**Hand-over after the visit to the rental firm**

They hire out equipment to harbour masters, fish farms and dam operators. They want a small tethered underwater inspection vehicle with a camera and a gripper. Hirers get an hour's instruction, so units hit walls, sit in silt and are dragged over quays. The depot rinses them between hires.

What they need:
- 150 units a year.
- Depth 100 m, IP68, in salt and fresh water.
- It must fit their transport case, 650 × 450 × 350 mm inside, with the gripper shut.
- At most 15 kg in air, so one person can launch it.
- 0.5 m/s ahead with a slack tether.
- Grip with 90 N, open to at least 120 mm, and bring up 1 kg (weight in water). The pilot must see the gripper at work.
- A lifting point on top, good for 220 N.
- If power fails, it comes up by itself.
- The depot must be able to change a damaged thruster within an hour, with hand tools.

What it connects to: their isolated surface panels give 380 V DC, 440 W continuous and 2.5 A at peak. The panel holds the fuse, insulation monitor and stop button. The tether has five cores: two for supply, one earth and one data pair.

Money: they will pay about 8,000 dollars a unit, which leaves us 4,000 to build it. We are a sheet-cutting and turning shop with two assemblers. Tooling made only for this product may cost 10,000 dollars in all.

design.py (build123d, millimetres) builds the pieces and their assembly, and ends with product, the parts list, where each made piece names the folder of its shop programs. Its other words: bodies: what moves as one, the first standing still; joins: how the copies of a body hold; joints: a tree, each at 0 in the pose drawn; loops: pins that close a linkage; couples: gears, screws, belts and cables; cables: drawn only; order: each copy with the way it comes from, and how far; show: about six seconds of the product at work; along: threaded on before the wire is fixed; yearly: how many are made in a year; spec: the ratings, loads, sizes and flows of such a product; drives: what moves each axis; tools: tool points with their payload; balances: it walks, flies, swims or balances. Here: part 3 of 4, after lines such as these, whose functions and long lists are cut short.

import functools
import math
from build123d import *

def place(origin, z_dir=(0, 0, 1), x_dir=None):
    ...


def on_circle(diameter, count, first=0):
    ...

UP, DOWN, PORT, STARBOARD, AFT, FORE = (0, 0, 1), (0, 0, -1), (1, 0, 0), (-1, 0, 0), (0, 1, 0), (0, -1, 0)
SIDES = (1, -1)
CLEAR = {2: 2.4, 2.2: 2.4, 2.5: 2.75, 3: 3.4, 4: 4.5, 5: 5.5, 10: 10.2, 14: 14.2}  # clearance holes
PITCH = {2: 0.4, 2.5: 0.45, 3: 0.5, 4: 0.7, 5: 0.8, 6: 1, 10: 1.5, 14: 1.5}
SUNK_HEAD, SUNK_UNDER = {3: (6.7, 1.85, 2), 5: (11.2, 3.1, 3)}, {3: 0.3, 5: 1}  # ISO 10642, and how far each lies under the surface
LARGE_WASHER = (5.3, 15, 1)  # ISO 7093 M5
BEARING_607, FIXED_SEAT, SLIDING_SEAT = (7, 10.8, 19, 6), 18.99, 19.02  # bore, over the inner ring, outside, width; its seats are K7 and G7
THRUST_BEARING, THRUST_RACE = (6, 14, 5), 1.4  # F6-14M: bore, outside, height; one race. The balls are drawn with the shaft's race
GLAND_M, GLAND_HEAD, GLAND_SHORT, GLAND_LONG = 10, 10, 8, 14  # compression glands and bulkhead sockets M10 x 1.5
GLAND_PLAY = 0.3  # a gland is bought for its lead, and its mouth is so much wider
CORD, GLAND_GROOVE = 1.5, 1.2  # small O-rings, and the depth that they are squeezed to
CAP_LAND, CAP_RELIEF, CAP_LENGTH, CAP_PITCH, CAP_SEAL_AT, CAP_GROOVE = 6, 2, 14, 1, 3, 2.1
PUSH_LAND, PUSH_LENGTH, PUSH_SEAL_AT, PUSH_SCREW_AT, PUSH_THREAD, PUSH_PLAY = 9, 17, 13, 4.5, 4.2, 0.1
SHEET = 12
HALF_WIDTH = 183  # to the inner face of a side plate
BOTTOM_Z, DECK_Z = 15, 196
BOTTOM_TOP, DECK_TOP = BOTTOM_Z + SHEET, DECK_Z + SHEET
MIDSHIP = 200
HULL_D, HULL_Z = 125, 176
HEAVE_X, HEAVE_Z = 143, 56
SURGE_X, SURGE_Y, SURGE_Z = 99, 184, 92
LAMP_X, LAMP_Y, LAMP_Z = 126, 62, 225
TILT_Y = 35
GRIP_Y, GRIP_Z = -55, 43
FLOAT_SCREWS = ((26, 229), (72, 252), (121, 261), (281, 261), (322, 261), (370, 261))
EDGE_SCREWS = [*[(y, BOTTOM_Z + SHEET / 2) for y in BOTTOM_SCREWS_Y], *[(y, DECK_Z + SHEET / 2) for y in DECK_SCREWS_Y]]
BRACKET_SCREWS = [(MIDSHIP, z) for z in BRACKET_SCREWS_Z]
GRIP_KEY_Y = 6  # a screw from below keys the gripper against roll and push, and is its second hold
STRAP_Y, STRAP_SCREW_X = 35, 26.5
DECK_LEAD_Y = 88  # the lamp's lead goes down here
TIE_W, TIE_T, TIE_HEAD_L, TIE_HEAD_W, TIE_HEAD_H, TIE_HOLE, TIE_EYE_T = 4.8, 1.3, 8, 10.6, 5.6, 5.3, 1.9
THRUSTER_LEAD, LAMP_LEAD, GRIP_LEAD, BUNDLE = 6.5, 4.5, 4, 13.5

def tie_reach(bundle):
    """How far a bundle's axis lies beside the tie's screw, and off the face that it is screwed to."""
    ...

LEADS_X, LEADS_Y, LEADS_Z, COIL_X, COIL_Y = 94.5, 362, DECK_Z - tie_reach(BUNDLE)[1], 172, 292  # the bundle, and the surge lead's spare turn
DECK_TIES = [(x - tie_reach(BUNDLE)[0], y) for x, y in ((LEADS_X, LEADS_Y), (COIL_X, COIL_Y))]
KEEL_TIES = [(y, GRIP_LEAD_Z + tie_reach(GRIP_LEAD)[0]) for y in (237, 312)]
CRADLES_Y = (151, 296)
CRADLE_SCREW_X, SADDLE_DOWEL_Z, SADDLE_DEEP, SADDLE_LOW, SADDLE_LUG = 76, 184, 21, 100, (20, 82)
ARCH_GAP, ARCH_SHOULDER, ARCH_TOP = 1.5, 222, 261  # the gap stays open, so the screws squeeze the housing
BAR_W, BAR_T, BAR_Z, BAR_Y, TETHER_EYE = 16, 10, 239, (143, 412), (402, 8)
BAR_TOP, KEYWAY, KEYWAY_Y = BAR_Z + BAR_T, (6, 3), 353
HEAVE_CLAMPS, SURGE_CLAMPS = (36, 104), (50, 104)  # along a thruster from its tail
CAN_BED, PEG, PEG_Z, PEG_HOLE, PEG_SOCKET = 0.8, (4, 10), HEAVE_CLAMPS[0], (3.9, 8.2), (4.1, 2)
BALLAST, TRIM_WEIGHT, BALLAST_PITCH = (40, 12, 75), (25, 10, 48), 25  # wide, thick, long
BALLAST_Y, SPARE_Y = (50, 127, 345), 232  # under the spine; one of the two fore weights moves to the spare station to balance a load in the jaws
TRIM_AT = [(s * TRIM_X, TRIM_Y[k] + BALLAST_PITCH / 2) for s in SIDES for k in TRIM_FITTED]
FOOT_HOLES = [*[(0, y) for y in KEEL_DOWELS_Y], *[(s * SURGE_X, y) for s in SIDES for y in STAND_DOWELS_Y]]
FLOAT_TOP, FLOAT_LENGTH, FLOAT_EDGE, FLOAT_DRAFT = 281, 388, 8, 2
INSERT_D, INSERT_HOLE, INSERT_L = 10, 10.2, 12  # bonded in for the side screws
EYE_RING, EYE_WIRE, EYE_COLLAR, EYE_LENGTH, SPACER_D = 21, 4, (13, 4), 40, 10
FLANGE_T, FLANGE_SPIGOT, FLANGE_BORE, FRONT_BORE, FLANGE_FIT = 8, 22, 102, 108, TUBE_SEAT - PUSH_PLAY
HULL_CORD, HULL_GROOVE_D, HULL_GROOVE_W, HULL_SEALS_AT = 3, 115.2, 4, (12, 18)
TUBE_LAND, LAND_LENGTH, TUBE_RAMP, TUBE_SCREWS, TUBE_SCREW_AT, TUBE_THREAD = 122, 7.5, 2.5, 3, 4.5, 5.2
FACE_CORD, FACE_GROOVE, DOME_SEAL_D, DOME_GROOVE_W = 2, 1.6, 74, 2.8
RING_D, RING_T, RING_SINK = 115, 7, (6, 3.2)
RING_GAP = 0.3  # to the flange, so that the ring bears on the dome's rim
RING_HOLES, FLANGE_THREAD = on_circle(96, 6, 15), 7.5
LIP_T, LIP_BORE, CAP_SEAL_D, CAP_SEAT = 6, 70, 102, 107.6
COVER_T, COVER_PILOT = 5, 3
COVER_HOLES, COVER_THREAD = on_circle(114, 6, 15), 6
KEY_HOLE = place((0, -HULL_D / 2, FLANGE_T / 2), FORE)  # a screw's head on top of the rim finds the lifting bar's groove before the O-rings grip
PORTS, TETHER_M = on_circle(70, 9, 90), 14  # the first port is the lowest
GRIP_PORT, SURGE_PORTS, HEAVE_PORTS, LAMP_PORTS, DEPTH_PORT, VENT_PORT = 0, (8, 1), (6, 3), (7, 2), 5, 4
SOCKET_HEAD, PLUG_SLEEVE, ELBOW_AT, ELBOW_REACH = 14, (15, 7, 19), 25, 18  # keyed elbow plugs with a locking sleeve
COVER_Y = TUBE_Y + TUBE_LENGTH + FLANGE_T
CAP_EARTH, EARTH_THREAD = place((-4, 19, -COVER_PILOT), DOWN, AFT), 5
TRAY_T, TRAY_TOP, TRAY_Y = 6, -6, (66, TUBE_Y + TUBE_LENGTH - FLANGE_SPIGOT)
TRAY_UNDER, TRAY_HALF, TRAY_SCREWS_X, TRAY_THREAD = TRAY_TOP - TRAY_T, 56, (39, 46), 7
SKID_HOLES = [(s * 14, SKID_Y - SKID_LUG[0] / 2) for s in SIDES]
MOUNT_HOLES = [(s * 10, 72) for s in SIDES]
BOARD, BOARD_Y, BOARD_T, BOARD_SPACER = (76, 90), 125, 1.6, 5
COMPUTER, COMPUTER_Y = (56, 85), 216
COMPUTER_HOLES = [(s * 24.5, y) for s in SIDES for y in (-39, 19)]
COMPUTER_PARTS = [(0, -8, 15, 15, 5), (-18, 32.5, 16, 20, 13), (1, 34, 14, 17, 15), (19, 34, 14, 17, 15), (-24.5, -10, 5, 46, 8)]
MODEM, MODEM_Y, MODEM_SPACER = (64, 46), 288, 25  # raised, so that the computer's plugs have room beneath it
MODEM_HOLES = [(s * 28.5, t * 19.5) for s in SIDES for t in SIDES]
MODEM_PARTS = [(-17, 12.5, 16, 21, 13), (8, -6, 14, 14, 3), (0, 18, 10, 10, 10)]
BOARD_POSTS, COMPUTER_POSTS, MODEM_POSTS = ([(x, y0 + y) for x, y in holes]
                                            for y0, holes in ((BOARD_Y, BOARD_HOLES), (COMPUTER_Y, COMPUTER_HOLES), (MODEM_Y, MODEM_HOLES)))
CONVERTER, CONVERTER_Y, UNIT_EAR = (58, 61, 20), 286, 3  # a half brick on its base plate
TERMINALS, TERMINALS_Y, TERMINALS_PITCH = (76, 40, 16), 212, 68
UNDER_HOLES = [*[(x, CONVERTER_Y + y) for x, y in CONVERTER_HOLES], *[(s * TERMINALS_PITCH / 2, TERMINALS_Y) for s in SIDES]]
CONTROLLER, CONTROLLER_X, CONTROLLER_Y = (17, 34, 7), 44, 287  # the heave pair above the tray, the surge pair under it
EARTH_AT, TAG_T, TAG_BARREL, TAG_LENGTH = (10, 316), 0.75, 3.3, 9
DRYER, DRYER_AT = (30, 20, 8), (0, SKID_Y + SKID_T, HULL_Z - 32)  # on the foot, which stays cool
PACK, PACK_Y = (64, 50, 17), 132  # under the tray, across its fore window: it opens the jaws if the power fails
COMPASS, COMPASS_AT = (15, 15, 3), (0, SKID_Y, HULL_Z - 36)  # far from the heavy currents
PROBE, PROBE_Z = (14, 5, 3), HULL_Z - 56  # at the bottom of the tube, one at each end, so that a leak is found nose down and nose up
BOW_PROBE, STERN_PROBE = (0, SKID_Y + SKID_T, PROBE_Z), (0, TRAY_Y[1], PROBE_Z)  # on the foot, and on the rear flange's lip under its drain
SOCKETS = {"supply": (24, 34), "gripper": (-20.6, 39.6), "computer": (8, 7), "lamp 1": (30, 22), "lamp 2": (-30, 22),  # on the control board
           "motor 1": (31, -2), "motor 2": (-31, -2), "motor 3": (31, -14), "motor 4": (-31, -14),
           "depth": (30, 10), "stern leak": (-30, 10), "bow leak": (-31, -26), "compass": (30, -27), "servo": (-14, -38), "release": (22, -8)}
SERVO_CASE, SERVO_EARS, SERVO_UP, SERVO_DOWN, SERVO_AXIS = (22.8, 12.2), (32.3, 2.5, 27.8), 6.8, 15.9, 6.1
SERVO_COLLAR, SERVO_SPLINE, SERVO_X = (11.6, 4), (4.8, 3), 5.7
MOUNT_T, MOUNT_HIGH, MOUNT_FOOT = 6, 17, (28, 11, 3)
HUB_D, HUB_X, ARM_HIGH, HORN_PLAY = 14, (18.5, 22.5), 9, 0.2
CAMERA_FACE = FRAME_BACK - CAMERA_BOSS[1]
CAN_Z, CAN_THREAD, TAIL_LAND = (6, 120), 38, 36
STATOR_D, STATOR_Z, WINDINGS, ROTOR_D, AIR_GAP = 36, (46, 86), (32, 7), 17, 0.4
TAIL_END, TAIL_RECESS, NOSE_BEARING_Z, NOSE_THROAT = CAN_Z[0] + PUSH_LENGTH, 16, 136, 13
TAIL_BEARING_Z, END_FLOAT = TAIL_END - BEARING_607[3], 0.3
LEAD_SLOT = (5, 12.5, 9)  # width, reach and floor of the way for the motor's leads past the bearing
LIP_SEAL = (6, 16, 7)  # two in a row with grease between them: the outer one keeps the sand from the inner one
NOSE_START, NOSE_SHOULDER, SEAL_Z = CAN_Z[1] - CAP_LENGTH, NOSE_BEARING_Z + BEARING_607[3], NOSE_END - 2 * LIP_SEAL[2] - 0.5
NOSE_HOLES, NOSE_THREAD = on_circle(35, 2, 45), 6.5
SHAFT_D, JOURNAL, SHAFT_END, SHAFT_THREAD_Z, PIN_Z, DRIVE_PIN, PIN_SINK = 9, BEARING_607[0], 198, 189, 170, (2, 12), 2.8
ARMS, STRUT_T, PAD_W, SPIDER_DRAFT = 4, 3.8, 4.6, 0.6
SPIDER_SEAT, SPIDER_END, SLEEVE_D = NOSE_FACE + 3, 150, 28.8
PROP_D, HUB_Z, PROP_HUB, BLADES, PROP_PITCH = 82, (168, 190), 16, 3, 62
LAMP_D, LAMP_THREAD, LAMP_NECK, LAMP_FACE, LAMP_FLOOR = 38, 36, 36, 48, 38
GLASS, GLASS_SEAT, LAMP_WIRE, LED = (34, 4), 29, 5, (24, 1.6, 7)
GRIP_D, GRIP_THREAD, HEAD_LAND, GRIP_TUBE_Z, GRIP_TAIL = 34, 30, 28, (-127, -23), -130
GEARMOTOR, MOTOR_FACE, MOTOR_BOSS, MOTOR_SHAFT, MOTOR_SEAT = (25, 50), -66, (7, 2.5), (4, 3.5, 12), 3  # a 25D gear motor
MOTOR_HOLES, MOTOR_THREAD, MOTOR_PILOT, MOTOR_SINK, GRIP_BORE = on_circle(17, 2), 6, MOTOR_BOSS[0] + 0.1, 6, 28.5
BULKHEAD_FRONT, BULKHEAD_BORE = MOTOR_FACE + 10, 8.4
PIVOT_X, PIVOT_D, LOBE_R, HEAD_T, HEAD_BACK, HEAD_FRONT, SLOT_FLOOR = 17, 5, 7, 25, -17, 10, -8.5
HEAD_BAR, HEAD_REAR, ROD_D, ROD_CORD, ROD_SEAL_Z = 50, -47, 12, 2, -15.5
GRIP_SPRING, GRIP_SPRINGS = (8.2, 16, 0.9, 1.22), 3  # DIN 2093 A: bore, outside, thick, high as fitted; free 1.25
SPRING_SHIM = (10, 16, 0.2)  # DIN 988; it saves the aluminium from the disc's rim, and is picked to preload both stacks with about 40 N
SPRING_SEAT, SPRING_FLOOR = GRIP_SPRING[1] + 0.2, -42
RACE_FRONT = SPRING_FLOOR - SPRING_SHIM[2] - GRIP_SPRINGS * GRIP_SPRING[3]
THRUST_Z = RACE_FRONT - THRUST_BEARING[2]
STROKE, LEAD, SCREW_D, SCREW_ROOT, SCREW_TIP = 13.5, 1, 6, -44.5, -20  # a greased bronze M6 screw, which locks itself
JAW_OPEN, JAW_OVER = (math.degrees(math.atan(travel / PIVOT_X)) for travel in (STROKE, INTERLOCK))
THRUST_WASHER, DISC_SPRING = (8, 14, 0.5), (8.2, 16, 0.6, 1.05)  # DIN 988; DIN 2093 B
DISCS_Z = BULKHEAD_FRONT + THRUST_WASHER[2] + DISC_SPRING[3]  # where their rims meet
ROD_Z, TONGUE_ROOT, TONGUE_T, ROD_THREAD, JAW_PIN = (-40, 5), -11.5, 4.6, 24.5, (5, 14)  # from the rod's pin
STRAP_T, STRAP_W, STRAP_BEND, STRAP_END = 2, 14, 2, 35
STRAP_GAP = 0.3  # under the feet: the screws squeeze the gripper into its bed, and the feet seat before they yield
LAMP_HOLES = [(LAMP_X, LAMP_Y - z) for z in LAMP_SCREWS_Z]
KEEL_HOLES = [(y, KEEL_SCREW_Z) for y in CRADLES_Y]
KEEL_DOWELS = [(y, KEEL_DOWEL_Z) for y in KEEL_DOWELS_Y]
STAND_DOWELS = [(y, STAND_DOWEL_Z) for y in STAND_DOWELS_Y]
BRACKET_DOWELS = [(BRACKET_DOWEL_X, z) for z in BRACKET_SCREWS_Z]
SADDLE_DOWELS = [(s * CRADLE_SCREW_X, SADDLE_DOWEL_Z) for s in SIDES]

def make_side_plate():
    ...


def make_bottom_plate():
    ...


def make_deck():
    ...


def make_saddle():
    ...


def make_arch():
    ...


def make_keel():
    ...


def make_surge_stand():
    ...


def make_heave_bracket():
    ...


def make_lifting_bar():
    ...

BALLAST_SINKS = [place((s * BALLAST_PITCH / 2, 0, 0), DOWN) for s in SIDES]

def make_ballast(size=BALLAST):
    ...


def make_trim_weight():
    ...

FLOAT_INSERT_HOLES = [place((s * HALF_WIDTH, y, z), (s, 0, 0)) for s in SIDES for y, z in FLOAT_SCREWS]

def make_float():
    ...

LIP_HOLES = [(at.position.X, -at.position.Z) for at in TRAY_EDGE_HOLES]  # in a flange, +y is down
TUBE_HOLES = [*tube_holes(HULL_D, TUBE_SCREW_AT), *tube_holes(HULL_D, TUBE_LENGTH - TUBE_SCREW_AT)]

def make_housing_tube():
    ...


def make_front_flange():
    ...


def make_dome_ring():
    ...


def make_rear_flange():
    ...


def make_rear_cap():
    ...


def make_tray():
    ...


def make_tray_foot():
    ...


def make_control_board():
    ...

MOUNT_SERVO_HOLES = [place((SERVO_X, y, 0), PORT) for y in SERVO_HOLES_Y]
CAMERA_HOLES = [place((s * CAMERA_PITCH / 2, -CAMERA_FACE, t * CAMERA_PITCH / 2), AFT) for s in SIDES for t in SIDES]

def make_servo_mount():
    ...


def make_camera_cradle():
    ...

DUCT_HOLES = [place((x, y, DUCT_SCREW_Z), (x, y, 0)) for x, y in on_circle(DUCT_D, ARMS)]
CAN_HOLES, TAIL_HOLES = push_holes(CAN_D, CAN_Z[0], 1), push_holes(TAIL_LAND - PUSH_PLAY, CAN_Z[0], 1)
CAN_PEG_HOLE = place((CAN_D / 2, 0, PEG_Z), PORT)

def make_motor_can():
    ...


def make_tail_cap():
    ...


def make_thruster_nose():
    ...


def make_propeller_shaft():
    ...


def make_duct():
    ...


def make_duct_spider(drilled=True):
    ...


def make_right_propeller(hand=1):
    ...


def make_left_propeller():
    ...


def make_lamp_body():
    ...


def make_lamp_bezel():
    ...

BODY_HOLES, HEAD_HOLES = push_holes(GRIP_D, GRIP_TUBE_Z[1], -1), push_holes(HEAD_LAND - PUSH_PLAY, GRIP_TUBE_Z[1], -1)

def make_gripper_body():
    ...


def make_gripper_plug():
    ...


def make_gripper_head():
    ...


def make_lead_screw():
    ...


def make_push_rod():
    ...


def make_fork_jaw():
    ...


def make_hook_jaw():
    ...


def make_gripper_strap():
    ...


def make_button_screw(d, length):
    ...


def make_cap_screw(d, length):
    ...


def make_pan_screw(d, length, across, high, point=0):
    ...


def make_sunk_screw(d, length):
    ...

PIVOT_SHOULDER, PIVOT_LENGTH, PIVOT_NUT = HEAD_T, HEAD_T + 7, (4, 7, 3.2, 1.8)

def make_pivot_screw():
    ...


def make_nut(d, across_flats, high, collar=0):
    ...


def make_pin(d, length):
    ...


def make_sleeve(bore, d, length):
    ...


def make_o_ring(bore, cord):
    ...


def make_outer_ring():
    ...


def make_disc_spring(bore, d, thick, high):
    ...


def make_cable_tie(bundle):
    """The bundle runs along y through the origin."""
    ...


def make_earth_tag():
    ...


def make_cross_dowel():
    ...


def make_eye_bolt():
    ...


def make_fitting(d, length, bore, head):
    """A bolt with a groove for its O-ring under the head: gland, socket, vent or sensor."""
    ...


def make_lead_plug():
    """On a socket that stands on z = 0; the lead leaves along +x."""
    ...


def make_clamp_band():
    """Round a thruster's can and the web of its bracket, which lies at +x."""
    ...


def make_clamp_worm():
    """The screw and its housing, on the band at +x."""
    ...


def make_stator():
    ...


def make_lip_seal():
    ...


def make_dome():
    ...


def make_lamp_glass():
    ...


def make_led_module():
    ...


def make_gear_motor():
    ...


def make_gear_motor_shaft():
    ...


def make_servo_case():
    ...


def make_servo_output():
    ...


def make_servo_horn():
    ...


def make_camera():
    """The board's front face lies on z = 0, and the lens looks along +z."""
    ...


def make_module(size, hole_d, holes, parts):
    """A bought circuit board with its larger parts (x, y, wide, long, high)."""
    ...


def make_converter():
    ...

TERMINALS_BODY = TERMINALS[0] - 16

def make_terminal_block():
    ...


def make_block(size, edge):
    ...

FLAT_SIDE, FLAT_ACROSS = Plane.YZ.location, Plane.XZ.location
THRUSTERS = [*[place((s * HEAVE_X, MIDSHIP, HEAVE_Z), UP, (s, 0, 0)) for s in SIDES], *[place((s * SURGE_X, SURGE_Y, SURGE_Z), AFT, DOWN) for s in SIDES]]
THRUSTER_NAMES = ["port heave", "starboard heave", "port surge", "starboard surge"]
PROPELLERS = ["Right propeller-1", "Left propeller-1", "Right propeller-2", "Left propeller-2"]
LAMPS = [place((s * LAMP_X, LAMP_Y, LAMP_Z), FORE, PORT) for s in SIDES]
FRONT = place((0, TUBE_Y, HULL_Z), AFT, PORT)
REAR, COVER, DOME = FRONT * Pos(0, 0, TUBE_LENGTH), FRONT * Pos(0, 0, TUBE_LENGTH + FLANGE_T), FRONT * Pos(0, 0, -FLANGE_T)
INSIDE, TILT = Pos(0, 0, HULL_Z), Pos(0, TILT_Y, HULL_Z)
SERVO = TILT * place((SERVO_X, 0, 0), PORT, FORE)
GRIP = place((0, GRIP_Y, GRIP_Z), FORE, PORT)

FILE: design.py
JAWS = [place((s * PIVOT_X, GRIP_Y, GRIP_Z), (0, 0, -s), (s, 0, 0)) * Rot(0, 0, -JAW_OPEN) for s in SIDES]
KEEL = Pos(-SHEET / 2, 0, 0) * FLAT_SIDE
STANDS = [Pos(s * SURGE_X - SHEET / 2, 0, 0) * FLAT_SIDE for s in SIDES]
UPRIGHTS = [(KEEL, KEEL_DOWELS), *[(at, STAND_DOWELS) for at in STANDS]]
BRACKETS = [place((0, MIDSHIP + s * SHEET / 2, 0), (0, -s, 0), (s, 0, 0)) for s in SIDES]
CRADLES = [Pos(0, y + SHEET / 2, 0) * FLAT_ACROSS for y in CRADLES_Y]
OVER = Rot(180, 0, 0)
CLAMPS = [t * Pos(0, 0, z) for t, heights in zip(THRUSTERS, (HEAVE_CLAMPS, HEAVE_CLAMPS, SURGE_CLAMPS, SURGE_CLAMPS)) for z in heights]
HEAVE_WORMS = (90, 105)  # the lower and the upper one: a straight driver reaches each hexagon through a window of its side plate
WORM_TURNS = [*[Rot(0, 0, -a) for a in HEAVE_WORMS], *[Rot(0, 0, a) * OVER for a in HEAVE_WORMS], *[Rot(0, 0, 180)] * 2, *[Rot(0, 0, 180) * OVER] * 2]
WORMS = [at * turn for at, turn in zip(CLAMPS, WORM_TURNS)]
DECK_TIE_SEATS = [place((s * x, y, DECK_Z), DOWN, (s, 0, 0)) for s in SIDES for x, y in DECK_TIES]
KEEL_TIE_SEATS = [place((-SHEET / 2, y, z), STARBOARD, DOWN) for y, z in KEEL_TIES]
TIE_ON_SEAT = {d: place((tie_reach(d)[0], 0, tie_reach(d)[1]), PORT, UP) for d in (BUNDLE, GRIP_LEAD)}
THRUSTER_GLANDS, LAMP_GLANDS, GRIP_GLAND = [t * OVER for t in THRUSTERS], [lamp * OVER for lamp in LAMPS], GRIP * Pos(0, 0, GRIP_TAIL) * OVER
GLANDS = [*THRUSTER_GLANDS, *LAMP_GLANDS, GRIP_GLAND]
CAP_PORTS = [COVER * Pos(x, y, COVER_T) for x, y in PORTS]
BUNDLED = ((HEAVE_PORTS, LEADS_X, LEADS_Z + THRUSTER_LEAD / 2), (SURGE_PORTS, LEADS_X, LEADS_Z - THRUSTER_LEAD / 2),
           (LAMP_PORTS, LEADS_X - (BUNDLE - LAMP_LEAD) / 2, LEADS_Z))
LEAD_PORTS = {GRIP_PORT: (0, SADDLE_LOW), **{k: (s * x, z) for ports, x, z in BUNDLED for s, k in zip(SIDES, ports)}}  # x and z that each plug points to
PLUGS = {k: place(CAP_PORTS[k].position, AFT, (x - PORTS[k][0], 0, z - HULL_Z + PORTS[k][1])) for k, (x, z) in LEAD_PORTS.items()}
TRAY_Z, UNDER_Z = HULL_Z + TRAY_TOP, HULL_Z + TRAY_UNDER
EARTHS = [Pos(*EARTH_AT, TRAY_Z), COVER * CAP_EARTH]
BOARDS_Z, MODEM_Z = TRAY_Z + BOARD_SPACER, TRAY_Z + MODEM_SPACER
EDGE_SEATS, BRACKET_SEATS, FLOAT_SEATS = ([place((s * (HALF_WIDTH + SHEET), y, z), (s, 0, 0)) for s in SIDES for y, z in holes]
                                          for holes in (EDGE_SCREWS, BRACKET_SCREWS, FLOAT_SCREWS))
FOOT_SEATS = [place((x, y, BOTTOM_Z), DOWN) for x, y in FOOT_HOLES]
BALLASTS = [place((0, y, BOTTOM_Z - BALLAST[1]), UP, AFT) for y in BALLAST_Y]
TRIMS = [place((x, y, BOTTOM_Z - TRIM_WEIGHT[1]), UP, AFT) for x, y in TRIM_AT]

if __name__ == "__main__":
    side_plate, deck, saddle, arch, stand, bracket, ballast = (make_side_plate(), make_deck(), make_saddle(), make_arch(), make_surge_stand(),
                                                               make_heave_bracket(), make_ballast())
    can, tail_cap, nose, shaft, duct, spider = (make_motor_can(), make_tail_cap(), make_thruster_nose(), make_propeller_shaft(), make_duct(),
                                                make_duct_spider())
    right_propeller, left_propeller, lamp_body, bezel = make_right_propeller(), make_left_propeller(), make_lamp_body(), make_lamp_bezel()
    m5 = {length: make_button_screw(5, length) for length in (12, 14, 18, 20, 25, 30, 45)}
    m3 = {length: make_cap_screw(3, length) for length in (5, 8, 10, 12, 30)}
    tapping = {length: make_pan_screw(2.2, length, 4.2, 1.8, point=1.8) for length in (6.5, 9.5)}
    servo_screw, computer_screw = make_pan_screw(2, 8, 3.8, 1.6, point=1.6), make_cap_screw(2.5, 10)
    sunk_screw, ballast_screw, trim_screw, trim_weight = make_sunk_screw(3, 6), make_sunk_screw(5, 20), make_sunk_screw(5, 16), make_trim_weight()
    tie, keel_tie, lead_plug, tube_screw = make_cable_tie(BUNDLE), make_cable_tie(GRIP_LEAD), make_lead_plug(), make_button_screw(3, 6)
    peg, large_washer, thrust_washer, pivot_nut = make_pin(*PEG), make_sleeve(*LARGE_WASHER), make_sleeve(*THRUST_WASHER), make_nut(*PIVOT_NUT)
    disc_spring, grip_spring = make_disc_spring(*DISC_SPRING), make_disc_spring(*GRIP_SPRING)
    m4, pivot_screw, dowel, insert = make_button_screw(4, 20), make_pivot_screw(), make_cross_dowel(), make_sleeve(5, INSERT_D, INSERT_L)
    stator, rotor, lip_seal = make_stator(), make_sleeve(SHAFT_D + 0.04, ROTOR_D, STATOR_Z[1] - STATOR_Z[0]), make_lip_seal()
    inner_ring, outer_ring = make_sleeve(*BEARING_607[:2], BEARING_607[3]), make_outer_ring()
    drive_pin, lock_nut = make_pin(*DRIVE_PIN), make_nut(5, 8, 4.7, 1.5)
    clamp_band, clamp_worm, glass, led = make_clamp_band(), make_clamp_worm(), make_lamp_glass(), make_led_module()
    gland = {d: make_fitting(GLAND_M, GLAND_SHORT, d + GLAND_PLAY, GLAND_HEAD) for d in (THRUSTER_LEAD, LAMP_LEAD, GRIP_LEAD)}
    penetrator, port_nut = make_fitting(GLAND_M, GLAND_LONG, 0, SOCKET_HEAD), make_nut(GLAND_M, 16, 5)
    gland_seal, can_seal, glass_seal, grip_seal, hull_seal = (make_o_ring(GLAND_M, CORD), make_o_ring(36.5, CORD), make_o_ring(GLASS_SEAT, CORD),
                                                              make_o_ring(28.5, CORD), make_o_ring(115, HULL_CORD))
    tail_seal = make_o_ring(32.5, CORD)
    board_spacer, computer_spacer, modem_spacer = make_sleeve(3.2, 6, BOARD_SPACER), make_sleeve(2.7, 5, BOARD_SPACER), make_sleeve(3.2, 6, MODEM_SPACER)
    controller, probe, earth_tag = make_block(CONTROLLER, 1.5), make_block(PROBE, 0.5), make_earth_tag()
    assembly = Compound(children=[
        *[Pos(x, 0, 0) * FLAT_SIDE * side_plate for x in (HALF_WIDTH, -HALF_WIDTH - SHEET)],  # Side plate
        Pos(0, 0, BOTTOM_Z) * make_bottom_plate(),  # Bottom plate-1
        *[at * deck for at in (Pos(0, 0, DECK_Z), Pos(0, 0, DECK_TOP) * Rot(0, 180, 0))],  # Deck
        KEEL * make_keel(),  # Keel-1
        *[at * saddle for at in CRADLES],  # Saddle
        *[at * arch for at in CRADLES],  # Arch
        *[at * stand for at in STANDS],  # Surge stand
        *[at * bracket for at in BRACKETS],  # Heave bracket
        Pos(0, 0, BAR_Z) * make_lifting_bar(),  # Lifting bar-1
        *[at * ballast for at in BALLASTS],  # Ballast
        *[at * trim_weight for at in TRIMS],  # Trim weight
        make_float(),  # Float-1
        *[at * Pos(0, 0, -INSERT_L) * insert for at in FLOAT_INSERT_HOLES],  # Float insert
        Pos(0, MIDSHIP, BAR_TOP) * make_sleeve(6.4, SPACER_D, FLOAT_TOP - BAR_TOP),  # Eye spacer-1
        Pos(0, MIDSHIP, FLOAT_TOP) * make_eye_bolt(),  # Lifting eye-1
        *[at * m5[30] for at in EDGE_SEATS],  # Side screw
        *[at * m5[25] for at in BRACKET_SEATS],  # Bracket screw
        *[at * m5[20] for at in FLOAT_SEATS],  # Float screw
        *[at * large_washer for at in FOOT_SEATS],  # Foot washer
        *[at * Pos(0, 0, LARGE_WASHER[2]) * m5[30] for at in FOOT_SEATS],  # Foot screw
        *[at * Pos(y, z, SHEET / 2) * Rot(0, 0, 90) * dowel for at, holes in UPRIGHTS for y, z in holes],  # Cross dowel
        *[at * Pos(x, z, SHEET / 2) * dowel for at in BRACKETS for x, z in BRACKET_DOWELS],  # Cross dowel
        *[at * Pos(x, z, SHEET / 2) * Rot(0, 0, 90) * dowel for at in CRADLES for x, z in SADDLE_DOWELS],  # Cross dowel
        *[place((SHEET / 2, y, z), PORT) * m5[30] for y, z in KEEL_HOLES],  # Keel screw
        *[Pos(s * CRADLE_SCREW_X, y, ARCH_SHOULDER) * large_washer for y in CRADLES_Y for s in SIDES],  # Arch washer
        *[Pos(s * CRADLE_SCREW_X, y, ARCH_SHOULDER + LARGE_WASHER[2]) * m5[45] for y in CRADLES_Y for s in SIDES],  # Arch screw
        *[Pos(0, y, ARCH_TOP) * m5[20] for y in CRADLES_Y],  # Bar screw
        *[at * hole * Pos(0, 0, -SUNK_UNDER[5]) * ballast_screw for at in BALLASTS for hole in BALLAST_SINKS],  # Ballast screw
        *[at * hole * Pos(0, 0, -SUNK_UNDER[5]) * trim_screw for at in TRIMS for hole in BALLAST_SINKS],  # Trim screw
        *[at * TIE_ON_SEAT[BUNDLE] * tie for at in DECK_TIE_SEATS],  # Cable tie
        *[at * TIE_ON_SEAT[GRIP_LEAD] * keel_tie for at in KEEL_TIE_SEATS],  # Keel tie
        *[at * Pos(0, 0, TIE_EYE_T) * m5[12] for at in DECK_TIE_SEATS + KEEL_TIE_SEATS],  # Tie screw

        FRONT * make_housing_tube(),  # Housing tube-1
        FRONT * make_front_flange(),  # Front flange-1
        REAR * make_rear_flange(),  # Rear flange-1
        COVER * make_rear_cap(),  # Rear cap-1
        DOME * Pos(0, 0, -RING_GAP) * make_dome_ring(),  # Dome ring-1
        DOME * OVER * make_dome(),  # Dome-1
        *[at * Pos(0, 0, way * s) * hull_seal for at, way in ((FRONT, 1), (REAR, -1)) for s in HULL_SEALS_AT],  # Flange seal
        *[FRONT * at * tube_screw for at in TUBE_HOLES],  # Tube screw
        REAR * KEY_HOLE * m3[5],  # Key screw-1
        DOME * Pos(0, 0, FACE_GROOVE / 2) * make_o_ring(DOME_SEAL_D, FACE_CORD),  # Dome seal-1
        COVER * Pos(0, 0, -FACE_GROOVE / 2) * make_o_ring(CAP_SEAL_D, FACE_CORD),  # Cap seal-1
        *[DOME * Pos(x, y, RING_SINK[1] - RING_T - RING_GAP) * OVER * m3[10] for x, y in RING_HOLES],  # Ring screw
        *[COVER * Pos(x, y, COVER_T) * m3[10] for x, y in COVER_HOLES],  # Cap screw
        *[CAP_PORTS[k] * penetrator for k in LEAD_PORTS],  # Penetrator
        *[at * lead_plug for at in PLUGS.values()],  # Lead plug
        CAP_PORTS[DEPTH_PORT] * make_fitting(GLAND_M, GLAND_LONG, 0, 7),  # Depth sensor-1
        CAP_PORTS[VENT_PORT] * make_fitting(GLAND_M, GLAND_LONG, 0, 16),  # Vent-1
        *[at * Pos(0, 0, GLAND_GROOVE / 2) * gland_seal for at in CAP_PORTS],  # Port seal
        *[at * Pos(0, 0, -COVER_T - COVER_PILOT) * OVER * port_nut for at in CAP_PORTS],  # Port nut
        COVER * Pos(0, 0, COVER_T) * make_fitting(TETHER_M, 17, 0, 26),  # Tether connector-1
        COVER * Pos(0, 0, COVER_T + GLAND_GROOVE / 2) * make_o_ring(TETHER_M, CORD),  # Tether seal-1
        COVER * Pos(0, 0, -COVER_PILOT) * OVER * make_nut(TETHER_M, 21, 7),  # Tether nut-1

        INSIDE * make_tray(),  # Tray-1
        *[REAR * Pos(x, y, LIP_T - FLANGE_SPIGOT) * m3[12] for x, y in LIP_HOLES],  # Tray screw
        INSIDE * make_tray_foot(),  # Tray foot-1
        *[at * earth_tag for at in EARTHS],  # Earth tag
        *[at * Pos(0, 0, TAG_T) * m3[5] for at in EARTHS],  # Earth screw
        Pos(0, BOARD_Y, BOARDS_Z) * make_control_board(),  # Control board-1
        *[Pos(x, y, TRAY_Z) * board_spacer for x, y in BOARD_POSTS],  # Board spacer
        *[Pos(x, y, BOARDS_Z + BOARD_T) * m3[10] for x, y in BOARD_POSTS],  # Board screw
        Pos(0, COMPUTER_Y, BOARDS_Z) * make_module(COMPUTER, CLEAR[2.5], COMPUTER_HOLES, COMPUTER_PARTS),  # Computer-1
        *[Pos(x, y, TRAY_Z) * computer_spacer for x, y in COMPUTER_POSTS],  # Computer spacer
        *[Pos(x, y, BOARDS_Z + BOARD_T) * computer_screw for x, y in COMPUTER_POSTS],  # Computer screw
        Pos(0, MODEM_Y, MODEM_Z) * make_module(MODEM, CLEAR[3], MODEM_HOLES, MODEM_PARTS),  # Modem-1
        *[Pos(x, y, TRAY_Z) * modem_spacer for x, y in MODEM_POSTS],  # Modem spacer
        *[Pos(x, y, MODEM_Z + BOARD_T) * m3[30] for x, y in MODEM_POSTS],  # Modem screw
        Pos(0, CONVERTER_Y, UNDER_Z) * OVER * make_converter(),  # Converter-1
        Pos(0, TERMINALS_Y, UNDER_Z) * OVER * make_terminal_block(),  # Terminal block-1
        *[Pos(x, y, UNDER_Z - UNIT_EAR) * OVER * m3[8] for x, y in UNDER_HOLES + SKID_HOLES],  # Unit screw
        *[Pos(s * CONTROLLER_X, CONTROLLER_Y, TRAY_Z) * controller for s in SIDES],  # Motor controller
        *[Pos(s * CONTROLLER_X, CONTROLLER_Y, UNDER_Z) * OVER * controller for s in SIDES],  # Motor controller
        place(DRYER_AT, AFT, PORT) * make_block(DRYER, 3.5),  # Desiccant-1
        Pos(0, PACK_Y, UNDER_Z) * OVER * make_block(PACK, 3),  # Capacitor pack-1
        place(COMPASS_AT, FORE, PORT) * make_block(COMPASS, 0.5),  # Attitude sensor-1
        *[place(at, way, PORT) * probe for at, way in ((BOW_PROBE, AFT), (STERN_PROBE, FORE))],  # Leak probe

        TILT * make_servo_mount(),  # Servo mount-1
        *[Pos(x, y, TRAY_Z + MOUNT_FOOT[2]) * m3[8] for x, y in MOUNT_HOLES],  # Mount screw
        SERVO * make_servo_case(),  # Servo case-1
        SERVO * make_servo_output(),  # Servo output-1
        *[TILT * at * Pos(0, 0, SERVO_EARS[1]) * servo_screw for at in MOUNT_SERVO_HOLES],  # Servo screw
        TILT * make_servo_horn(),  # Servo horn-1
        TILT * make_camera_cradle(),  # Camera cradle-1
        TILT * place((0, -CAMERA_FACE, 0), FORE, PORT) * make_camera(),  # Camera-1
        *[TILT * at * Pos(0, 0, BOARD_T) * tapping[6.5] for at in CAMERA_HOLES],  # Camera screw
        TILT * place((HUB_X[1], 0, 0), PORT) * make_pan_screw(2, 6, 4, 1.6),  # Hub screw-1

        *[t * can for t in THRUSTERS],  # Motor can
        *[t * tail_cap for t in THRUSTERS],  # Tail cap
        *[t * nose for t in THRUSTERS],  # Thruster nose
        *[t * Pos(0, 0, CAN_Z[1] - CAP_SEAL_AT) * can_seal for t in THRUSTERS],  # Can seal
        *[t * Pos(0, 0, CAN_Z[0] + PUSH_SEAL_AT) * tail_seal for t in THRUSTERS],  # Tail seal

        *[t * at * Pos(0, 0, -SUNK_UNDER[3]) * sunk_screw for t in THRUSTERS for at in CAN_HOLES],  # Tail screw
        *[t * CAN_PEG_HOLE * Pos(0, 0, PEG_HOLE[1] - PEG[1]) * peg for t in THRUSTERS],  # Can peg
        *[t * stator for t in THRUSTERS],  # Stator
        *[t * Pos(0, 0, STATOR_Z[0]) * rotor for t in THRUSTERS],  # Rotor
        *[t * shaft for t in THRUSTERS],  # Propeller shaft
        *[t * Pos(0, 0, z) * inner_ring for t in THRUSTERS for z in (TAIL_BEARING_Z, NOSE_BEARING_Z)],  # Bearing inner ring
        *[t * Pos(0, 0, z) * outer_ring for t in THRUSTERS for z in (TAIL_BEARING_Z, NOSE_BEARING_Z)],  # Bearing outer ring
        *[t * Pos(0, 0, z) * lip_seal for t in THRUSTERS for z in (SEAL_Z, SEAL_Z + LIP_SEAL[2])],  # Shaft seal
        *[t * spider for t in THRUSTERS],  # Duct spider
        *[t * Pos(x, y, SPIDER_SEAT) * m3[8] for t in THRUSTERS for x, y in NOSE_HOLES],  # Spider screw
        *[t * duct for t in THRUSTERS],  # Duct
        *[t * at * tapping[9.5] for t in THRUSTERS for at in DUCT_HOLES],  # Duct screw
        *[t * place((-DRIVE_PIN[1] / 2, 0, PIN_Z), PORT) * drive_pin for t in THRUSTERS],  # Drive pin
        *[t * right_propeller for t in THRUSTERS[0::2]],  # Right propeller
        *[t * left_propeller for t in THRUSTERS[1::2]],  # Left propeller
        *[t * Pos(0, 0, HUB_Z[1]) * lock_nut for t in THRUSTERS],  # Propeller nut
        *[at * clamp_band for at in CLAMPS],  # Clamp band
        *[at * clamp_worm for at in WORMS],  # Clamp worm
        *[at * gland[THRUSTER_LEAD] for at in THRUSTER_GLANDS],  # Gland
        *[at * gland[LAMP_LEAD] for at in LAMP_GLANDS],  # Lamp gland
        GRIP_GLAND * gland[GRIP_LEAD],  # Gripper gland-1
        *[at * Pos(0, 0, GLAND_GROOVE / 2) * gland_seal for at in GLANDS],  # Gland seal

        *[at * lamp_body for at in LAMPS],  # Lamp body
        *[at * bezel for at in LAMPS],  # Lamp bezel
        *[at * Pos(0, 0, LAMP_FACE) * glass for at in LAMPS],  # Lamp glass
        *[at * Pos(0, 0, LAMP_FACE - GLAND_GROOVE / 2) * glass_seal for at in LAMPS],  # Glass seal
        *[at * Pos(0, 0, LAMP_FLOOR) * led for at in LAMPS],  # LED module
        *[place((s * x, y, DECK_Z), DOWN) * m4 for s in SIDES for x, y in LAMP_HOLES],  # Lamp screw

        GRIP * make_gripper_body(),  # Gripper body-1
        GRIP * make_gripper_plug(),  # Gripper plug-1
        GRIP * make_gripper_head(),  # Gripper head-1
        GRIP * Pos(0, 0, GRIP_TUBE_Z[0] + CAP_SEAL_AT) * grip_seal,  # Gripper seal-1
        GRIP * Pos(0, 0, GRIP_TUBE_Z[1] - PUSH_SEAL_AT) * make_o_ring(24.5, CORD),  # Head seal-1
        *[GRIP * at * Pos(0, 0, -SUNK_UNDER[3]) * sunk_screw for at in BODY_HOLES],  # Head screw
        GRIP * Pos(0, 0, ROD_SEAL_Z) * make_o_ring(11.5, ROD_CORD),  # Rod seal-1
        GRIP * Pos(0, 0, MOTOR_FACE) * make_gear_motor(),  # Gear motor-1
        GRIP * Pos(0, 0, MOTOR_FACE) * make_gear_motor_shaft(),  # Gear motor shaft-1
        *[GRIP * Pos(x, y, MOTOR_FACE + MOTOR_SEAT) * m3[8] for x, y in MOTOR_HOLES],  # Motor screw
        *[GRIP * Pos(0, 0, z) * thrust_washer for z in (BULKHEAD_FRONT, DISCS_Z + DISC_SPRING[3])],  # Thrust washer
        *[GRIP * Pos(0, 0, DISCS_Z) * turn * disc_spring for turn in (OVER, Pos())],  # Disc spring
        GRIP * make_lead_screw(),  # Lead screw-1
        GRIP * Pos(0, 0, THRUST_Z) * make_sleeve(SCREW_D, THRUST_BEARING[1] - 0.2, THRUST_BEARING[2] - THRUST_RACE),  # Thrust shaft race-1
        GRIP * Pos(0, 0, RACE_FRONT - THRUST_RACE) * make_sleeve(SCREW_D + 0.2, THRUST_BEARING[1], THRUST_RACE),  # Thrust housing race-1
        *[GRIP * Pos(0, 0, RACE_FRONT + rim * GRIP_SPRING[3]) * turn * grip_spring for rim, turn in ((1, OVER), (1, Pos()), (3, OVER))],  # Grip spring
        GRIP * Pos(0, 0, SPRING_FLOOR - SPRING_SHIM[2]) * make_sleeve(*SPRING_SHIM),  # Spring shim-1
        GRIP * Pos(0, 0, STROKE) * make_push_rod(),  # Push rod-1
        Pos(0, GRIP_Y - STROKE, GRIP_Z - JAW_PIN[1] / 2) * make_pin(*JAW_PIN),  # Jaw pin-1
        JAWS[0] * make_hook_jaw(),  # Hook jaw-1
        JAWS[1] * make_fork_jaw(),  # Fork jaw-1
        *[Pos(s * PIVOT_X, GRIP_Y, GRIP_Z + HEAD_T / 2) * pivot_screw for s in SIDES],  # Pivot screw
        *[Pos(s * PIVOT_X, GRIP_Y, GRIP_Z - HEAD_T / 2) * OVER * pivot_nut for s in SIDES],  # Pivot nut
        Pos(0, STRAP_Y, GRIP_Z) * make_gripper_strap(),  # Gripper strap-1
        *[Pos(s * STRAP_SCREW_X, STRAP_Y, BOTTOM_TOP + STRAP_GAP + STRAP_T) * m5[14] for s in SIDES],  # Strap screw
        place((0, GRIP_KEY_Y, BOTTOM_Z), DOWN) * m5[18],  # Gripper screw-1
    ])

# ================================================================ product

WHITE, BLACK, STEEL = "#efeeea plastic", "#1b1b1d anodised", "stainless steel"
ALLOY, A4 = "aluminium 6061-T6", "stainless steel 316"


def made(name, material, finish, *threads):
    entry = {"folder": name.lower().replace(" ", "_"), "material": material, "finish": finish}
    return {name: {**entry, "threads": list(threads)} if threads else entry}


def bought(name, what, material=A4, finish=STEEL, **more):
    return {name: {"bought": what, "material": material, "finish": finish, **more}}


def o_ring(name, bore, cord):
    return bought(name, f"ORING {bore}x{cord}", "rubber NBR", "black rubber")


def thread(male, d, pitch, z0, z1, x=0, y=0):
    return {"male": male, "d": d, "pitch": pitch, "from": [x, y, z0], "to": [x, y, z1]}


def cap_thread(male, d, z, way):
    return thread(male, d, CAP_PITCH, z + way * (CAP_LAND + CAP_RELIEF), z + way * CAP_LENGTH)


def fitting(name, what, d, length, grams, finish=STEEL):
    return bought(name, what, "aluminium, anodised", finish, grams=grams, threads=[thread(True, d, PITCH[d], 0, -length)])


def copies(name, first, last=None):
    return [f"{name}-{k}" for k in range(first, (last or first) + 1)]


def put(names, way=None, travel=20, **more):
    step = {"put": [names] if isinstance(names, str) else names, **more}
    return {**step, "from": [round(v, 6) for v in way], "travel": travel} if way else step


def group(name, steps, way, travel):
    return [{"group": name, "steps": steps}, put("@" + name, way, travel)]


def axis_of(at, local=UP):
    return tuple((at * Pos(*local)).position - at.position)


def gland_steps(k):
    out, names = axis_of(GLANDS[k - 1]), [*copies("Gland", 1, len(THRUSTERS)), *copies("Lamp gland", 1, len(LAMPS)), "Gripper gland-1"]
    return [put(f"Gland seal-{k}", out), put(names[k - 1], out)]


def bearing(k):
    return [f"Bearing outer ring-{k}", f"Bearing inner ring-{k}"]


def thruster_steps(k):
    at, name = THRUSTERS[k - 1], THRUSTER_NAMES[k - 1]
    ahead, back = axis_of(at), axis_of(at, DOWN)
    return [
        put(f"Motor can-{k}"), put(f"Stator-{k}", ahead, 90),  # its wires hang out of the open tail, where they are plugged to the lead
        # The shaft is pressed in before the seals, while a tube through the nose's throat backs the inner ring
        *group(f"{name} nose", [put(f"Thruster nose-{k}"), put(f"Can seal-{k}", back), put(bearing(2 * k), back, 45), put(f"Propeller shaft-{k}", back, 100),
                                *[put(seal, ahead, 60) for seal in copies("Shaft seal", 2 * k - 1, 2 * k)], put(f"Rotor-{k}", back, 75)], ahead, 110),
        put(bearing(2 * k - 1), back, 25),  # pressed on through the open tail, with the shaft's bare end on the anvil
        *group(f"{name} tail", [put(f"Tail cap-{k}"), put(f"Tail seal-{k}", ahead), *gland_steps(k)], back, 25),
        *[put(f"Tail screw-{2 * k - 1 + n}", axis_of(at * hole)) for n, hole in enumerate(CAN_HOLES)],
        put(f"Duct spider-{k}", ahead, 75), put(copies("Spider screw", 2 * k - 1, 2 * k), ahead, 45),
        put(f"Drive pin-{k}", axis_of(at, PORT)), put(PROPELLERS[k - 1], ahead, 40), put(f"Propeller nut-{k}", ahead),
        put(f"Duct-{k}", ahead, 50), *[put(f"Duct screw-{ARMS * (k - 1) + n + 1}", axis_of(at * hole)) for n, hole in enumerate(DUCT_HOLES)]]


def clamp_steps(k):
    # A hose clamp is one part, opened and threaded through its slot, though its worm has a step of its own here
    return [put(copies("Clamp band", 2 * k - 1, 2 * k), in_place="threaded"),
            *[put(f"Clamp worm-{n}", axis_of(WORMS[n - 1], PORT), 10) for n in (2 * k - 1, 2 * k)]]


def surge_steps(k):
    """The thruster comes in from the side, and down on its peg."""
    name = THRUSTER_NAMES[k - 1]
    return [{"group": name, "steps": thruster_steps(k)}, put("@" + name, path=[[0, 0, 4], [90 * SIDES[k - 3], 0, 0]]), *clamp_steps(k)]


def lamp_steps(k):
    return [put(f"Lamp body-{k}"), *gland_steps(4 + k), put(f"LED module-{k}", FORE), put(f"Glass seal-{k}", FORE), put(f"Lamp glass-{k}", FORE),
            put(f"Lamp bezel-{k}", FORE)]


def deck_steps(k):
    return [put(f"Deck-{k}"), *group(f"lamp {k}", lamp_steps(k), UP, 20), put(copies("Cable tie", 2 * k - 1, 2 * k), DOWN),
            put(copies("Lamp screw", 2 * k - 1, 2 * k) + copies("Tie screw", 2 * k - 1, 2 * k), DOWN, 25)]


GRIPPER_STEPS = [
    put("Gripper body-1"), put(["Gear motor-1", "Gear motor shaft-1"], AFT, 85), put(copies("Motor screw", 1, 2), FORE, 55),
    *group("screw", [put("Lead screw-1"), *[put(name, AFT) for name in ("Thrust washer-2", "Disc spring-2", "Disc spring-1", "Thrust washer-1")],
                     put(["Thrust shaft race-1", "Thrust housing race-1"], FORE, 35)], FORE, 45),
    # The plug turns and slides on the lead until its gland is tightened, so nothing twists the wires
    *group("gripper tail", [put("Gripper plug-1"), put("Gripper seal-1", FORE)], AFT, 25), *gland_steps(7),
    *group("gripper nose", [put("Gripper head-1"), put("Rod seal-1", FORE, 30), put("Head seal-1", AFT, 30),  # grease holds shim and discs in their seat
                            *[put(name, AFT) for name in ("Spring shim-1", *copies("Grip spring", 1, GRIP_SPRINGS)[::-1])]], FORE, 35),
    put("Head screw-1", UP), put("Head screw-2", DOWN),
    put("Push rod-1", FORE, 45), put("Hook jaw-1", FORE, 30), put("Fork jaw-1", FORE, 30), put(copies("Pivot screw", 1, 2), UP, 40),
    put(copies("Pivot nut", 1, 2), DOWN), put("Jaw pin-1", UP, 25)]

PORT_FITTINGS = [*copies("Penetrator", 1, len(LEAD_PORTS)), "Depth sensor-1", "Vent-1", "Tether connector-1"]
BOARDS = ("Board", "Computer", "Modem")
TUBE_SCREW_STEPS = [put(f"Tube screw-{k}", axis_of(FRONT * at)) for k, at in enumerate(TUBE_HOLES, 1)]
HOUSING_STEPS = [
    put("Tray-1"), put(["Converter-1", "Terminal block-1", "Capacitor pack-1", *copies("Motor controller", 3, 4)], DOWN, 30),
    *group("foot", [put("Tray foot-1"), put("Attitude sensor-1", FORE), put(["Leak probe-1", "Desiccant-1"], AFT)], DOWN, 20),
    put(copies("Unit screw", 1, 8), DOWN, 60), put(["Earth tag-1", *copies("Motor controller", 1, 2)], UP), put("Earth screw-1", UP),
    *group("camera head", [put("Servo mount-1"), put(["Servo case-1", "Servo output-1"], PORT, 25), put(copies("Servo screw", 1, 2), PORT),
                           put("Servo horn-1", PORT),
                           {"group": "cradle", "steps": [put("Camera cradle-1"), put("Camera-1", path=[[0, 14, 0], [-45, 0, 0]]),
                                                         put(copies("Camera screw", 1, 4), AFT)]},
                           put("@cradle", path=[[2.5, 0, 0], [0, -30, 0]]), put("Hub screw-1", PORT)], UP, 40),
    put(copies("Mount screw", 1, 2), UP),
    put([name for board in BOARDS for name in copies(f"{board} spacer", 1, 4)], UP), put(["Control board-1", "Computer-1", "Modem-1"], UP, 30),
    put([name for board in BOARDS for name in copies(f"{board} screw", 1, 4)], UP, 35),
    *group("stern", [put("Rear flange-1"), put(copies("Flange seal", 3, 4), FORE, 25), put("Key screw-1", UP), put("Leak probe-2", FORE)], AFT, 30),
    put(copies("Tray screw", 1, 4), AFT, 40), put("Cap seal-1", AFT),
    *group("cap", [put("Rear cap-1"), put([*copies("Port seal", 1, len(PORTS)), "Tether seal-1"], AFT), put(PORT_FITTINGS, AFT, 25),
                   put([*copies("Port nut", 1, len(PORTS)), "Tether nut-1", "Earth tag-2"], FORE), put("Earth screw-2", FORE)], AFT, 25),
    put(copies("Cap screw", 1, 6), AFT),  # every inside plug has been mated on the open tray, which goes in and comes out with flange and cap
    put("Housing tube-1", FORE, 345), *TUBE_SCREW_STEPS[TUBE_SCREWS:],
    *group("bow", [put("Front flange-1"), put(copies("Flange seal", 1, 2), AFT, 25), put("Dome seal-1", FORE), put("Dome-1", FORE), put("Dome ring-1", FORE, 60),
                   put(copies("Ring screw", 1, 6), FORE)], FORE, 70),
    *TUBE_SCREW_STEPS[:TUBE_SCREWS]]


def side_steps(k):
    """A side plate with its heave thruster, and the screws that draw it to the frame."""
    out, count = (SIDES[k - 1], 0, 0), len(EDGE_SCREWS)
    screws, inward = copies("Side screw", count * (k - 1) + 1, count * k), (-SIDES[k - 1], 0, 0)
    bracket = [put(f"Heave bracket-{k}"), put(copies("Cross dowel", 5 + 2 * k, 6 + 2 * k), FORE), put(f"Can peg-{k}", inward)]
    steps = [put(f"Side plate-{k}"), *group(f"bracket {k}", bracket, inward, 20),
             put(copies("Bracket screw", 2 * k - 1, 2 * k), out, 35), *group(THRUSTER_NAMES[k - 1], thruster_steps(k), inward, 40), *clamp_steps(k)]
    return [*group(f"side {k}", steps, out, 110), put(screws + copies("Float screw", 6 * k - 5, 6 * k), out, 35)]


ORDER = [
    put("Bottom plate-1"), put(copies("Ballast", 1, len(BALLASTS)), DOWN), put(copies("Ballast screw", 1, 2 * len(BALLASTS)), DOWN),
    *group("keel", [put("Keel-1"), put(copies("Keel tie", 1, 2), STARBOARD), put(copies("Tie screw", 5, 6), STARBOARD)], UP, 20),
    put(copies("Surge stand", 1, 2), UP), put(copies("Cross dowel", 1, 6), PORT), put(copies("Foot washer", 1, 6), DOWN),
    put(copies("Foot screw", 1, 6), DOWN, 35), put(copies("Can peg", 3, 4), UP),
    put(copies("Saddle", 1, 2), UP, 40), put(copies("Keel screw", 1, 2), PORT, 35), put(copies("Cross dowel", 11, 14), FORE), *surge_steps(3), *surge_steps(4),
    *group("gripper", GRIPPER_STEPS, UP, 40), put("Gripper screw-1", DOWN), put("Gripper strap-1", UP, 40), put(copies("Strap screw", 1, 2), UP),
    *group("housing", HOUSING_STEPS, UP, 100), *group("deck 1", deck_steps(1), UP, 50), *group("deck 2", deck_steps(2), UP, 50),
    *group("yoke", [put("Lifting bar-1"), put(copies("Arch", 1, 2), UP, 45), put(copies("Bar screw", 1, 2), UP, 25)], UP, 40),
    put(copies("Arch washer", 1, 4), UP), put(copies("Arch screw", 1, 4), UP, 50),
    *group("float", [put("Float-1"), put(copies("Float insert", 1, 6), PORT), put(copies("Float insert", 7, 12), STARBOARD)], UP, 70),
    *side_steps(1), *side_steps(2), put("Eye spacer-1", UP, 40), put("Lifting eye-1", UP, 45),
    put(copies("Lead plug", 1, len(PLUGS)), AFT),  # the leads are pressed into the saddles' hooks, plugged, and the ties drawn up
    put(copies("Trim weight", 1, len(TRIMS)), DOWN), put(copies("Trim screw", 1, 2 * len(TRIMS)), DOWN)]  # placed by a trial in the pool


def lead(d, finish, *corners, first="frame"):
    """A cable along straight runs, bent at each corner to a little over three diameters."""
    points = [Vector(*c) for c in corners]
    ways = [(b - a).normalized() for a, b in zip(points, points[1:])]
    through = [(points[0], ways[0])]
    for corner, before, after in zip(points[1:], ways, ways[1:]):
        reach = 3.1 * d * math.tan(math.radians(before.get_angle(after)) / 2)
        through += [(corner - before * reach, before), (corner + after * reach, after)]
    through.append((points[-1], ways[-1]))
    return {"d": d, "finish": finish,
            "through": [["frame" if k else first, [round(v, 2) for v in p], [round(v, 4) for v in w]] for k, (p, w) in enumerate(through)]}


def from_port(k):
    """The first two points of an inside lead, on the axis of a port of the rear cap."""
    return [(PORTS[k][0], COVER_Y + COVER_T - GLAND_LONG - ahead, HULL_Z - PORTS[k][1]) for ahead in (0, 4)]


def to_plug(k):
    """The last corner of an outside lead, and the mouth of its plug."""
    x, z = LEAD_PORTS[k]
    return (x, COVER_Y + COVER_T + ELBOW_AT, z), tuple((PLUGS[k] * Pos(ELBOW_REACH, 0, ELBOW_AT)).position)


def plug(name, z):
    """From height z down into a socket of the control board."""
    x, y = SOCKETS[name]
    return (x, BOARD_Y + y, z), (x, BOARD_Y + y, BOARDS_Z + BOARD_T)


def to_tag(k):
    """The last corner of an earth wire, and the mouth of its tag."""
    return [tuple((EARTHS[k] * Pos(0, TAG_LENGTH + before, TAG_BARREL / 2)).position) for before in (6.5, 0)]


YELLOW, RED, GREY, GREEN = "#f0bd14 rubber", "red rubber", "grey rubber", "green rubber"
POLES = ((1, RED), (-1, GREY))
HEAVE_LEVEL, SURGE_LEVEL, SUPPLY_LEVEL = TRAY_Z + CONTROLLER[2] / 2, UNDER_Z - CONTROLLER[2] / 2, UNDER_Z - TERMINALS[2] / 2
CONTROLLER_FORE, CONTROLLER_AFT = (CONTROLLER_Y - s * CONTROLLER[1] / 2 for s in SIDES)
CONVERTER_FORE, CONVERTER_AFT = (CONVERTER_Y - s * CONVERTER[1] / 2 for s in SIDES)
TERMINALS_FORE, TERMINALS_AFT = (TERMINALS_Y - s * TERMINALS[1] / 2 for s in SIDES)
MODEM_FORE, MODEM_AFT = (MODEM_Y - s * MODEM[1] / 2 for s in SIDES)
COMPUTER_AFT, TETHER_Y = COMPUTER_Y + COMPUTER[1] / 2, COVER_Y + COVER_T - 17
COIL_FORE, COIL_AFT, COIL_LOW = COIL_Y - 36, COIL_Y + 34, 137


def outside_cables(k):
    s, heave, surge, lamp = SIDES[k], HEAVE_PORTS[k], SURGE_PORTS[k], LAMP_PORTS[k]
    (heave_x, heave_z), (surge_x, surge_z), (lamp_x, lamp_z) = LEAD_PORTS[heave], LEAD_PORTS[surge], LEAD_PORTS[lamp]
    inner, outer = (s * (COIL_X - t * THRUSTER_LEAD / 2) for t in SIDES)
    return [
        lead(THRUSTER_LEAD, YELLOW, (s * HEAVE_X, MIDSHIP, HEAVE_Z - GLAND_HEAD), (s * HEAVE_X, MIDSHIP, 25), (s * 141, 132, 25),
             (heave_x + s * 2, 104, heave_z), (heave_x, CRADLES_Y[0], heave_z), *to_plug(heave)),
        # The spare turn hangs from a tie that holds both its ends, too short to reach the blades
        lead(THRUSTER_LEAD, YELLOW, (s * SURGE_X, SURGE_Y - GLAND_HEAD, SURGE_Z), (s * SURGE_X, 124, SURGE_Z), (s * 104, 124, 170), (s * 104, 222, 170),
             (inner, COIL_FORE + 4, LEADS_Z), (inner, COIL_AFT, LEADS_Z), (inner, COIL_AFT, COIL_LOW), (outer, COIL_FORE, COIL_LOW), (outer, COIL_FORE, LEADS_Z),
             (outer, COIL_AFT + 10, LEADS_Z), (surge_x, COIL_AFT + 10, surge_z), *to_plug(surge)),
        lead(LAMP_LEAD, YELLOW, (s * LAMP_X, LAMP_Y + GLAND_HEAD, LAMP_Z), (s * LAMP_X, DECK_LEAD_Y, LAMP_Z), (lamp_x + s, DECK_LEAD_Y, LAMP_Z),
             (lamp_x, DECK_LEAD_Y, lamp_z), *to_plug(lamp)),
        *[lead(1.3, colour, (s * LAMP_X + 1.4 * t, LAMP_Y - GLAND_SHORT, LAMP_Z), (s * LAMP_X + 1.4 * t, LAMP_Y - LAMP_FLOOR - 0.5, LAMP_Z))
          for t, colour in POLES]]


def inside_cables(k):
    s, x, edge = SIDES[k], SIDES[k] * CONTROLLER_X, SIDES[k] * (CONTROLLER_X + 6)
    return [
        lead(3.5, RED, *from_port(HEAVE_PORTS[k]), (s * 26, 331, 188), (x, 313, HEAVE_LEVEL), (x, CONTROLLER_AFT, HEAVE_LEVEL)),
        lead(3.5, RED, *from_port(SURGE_PORTS[k]), (s * 21, 331, 154), (s * 39, 315, SURGE_LEVEL), (s * 39, CONTROLLER_AFT, SURGE_LEVEL)),
        lead(2, RED, *from_port(LAMP_PORTS[k]), (s * 31, 336, 173), (s * 31, 326, 173), (s * 33.5, 316, 173), (s * 33.5, 262, 173), (s * 35, 225, 202),
             *plug(f"lamp {k + 1}", 202)),
        *[lead(2.4, colour, (s * TERMINALS_BODY / 2, 222 - 2 * t, SUPPLY_LEVEL), (x + s * 1.5 * t, 222 - 2 * t, SUPPLY_LEVEL),
               (x + s * 1.5 * t, 241, HEAVE_LEVEL), (x + s * 1.5 * t, CONTROLLER_FORE, HEAVE_LEVEL)) for t, colour in POLES],
        *[lead(2.4, colour, (s * 22 + 2 * t, TERMINALS_AFT, SUPPLY_LEVEL), (s * 22 + 2 * t, 238, SUPPLY_LEVEL), (x - s * 2 + 2 * t, 258, SURGE_LEVEL),
               (x - s * 2 + 2 * t, CONTROLLER_FORE, SURGE_LEVEL)) for t, colour in POLES],
        lead(1.2, GREY, (edge, CONTROLLER_FORE, HEAVE_LEVEL), (edge, 258, HEAVE_LEVEL), (s * 46, 240, 190), (s * 46, BOARD_Y + SOCKETS["motor 1"][1], 190),
             *plug(f"motor {k + 1}", 190)),
        lead(1.2, GREY, (edge, CONTROLLER_FORE, SURGE_LEVEL), (edge, 248, SURGE_LEVEL), (edge, 215, 193), (edge, BOARD_Y + SOCKETS["motor 3"][1], 193),
             *plug(f"motor {k + 3}", 193))]


def phase_wire(at, k):
    """From a thruster's gland, past the bearing and round the can to the windings: this slack lets the tail cap come off to be unplugged."""
    y, z = 1.65 * (1 - k), TAIL_END + 5 + 2 * k
    turn = [(*corner, z) for corner in on_circle(28, 8)[1:8 - k]]
    corners = [(0, y, GLAND_SHORT), (0, y, 14), (LEAD_SLOT[1], y, 14), (LEAD_SLOT[1], y, z), *turn, (*turn[-1][:2], STATOR_Z[0] - WINDINGS[1])]
    return lead(1.6, RED, *[tuple((at * Pos(*c)).position) for c in corners])


def servo_wire(k, colour):
    z, (x, y) = HULL_Z + 1.2 * k, SOCKETS["servo"]
    pin = (x + 2.54 * k, BOARD_Y + y)
    return lead(1.1, colour, (SERVO_X - 12, TILT_Y - SERVO_AXIS, z), (SERVO_X - 12, TILT_Y - 10, z), (x, TILT_Y - 10, z), (x, 55, z), (pin[0], 70, z + 12),
                (*pin, z + 12), (*pin, BOARDS_Z + BOARD_T))
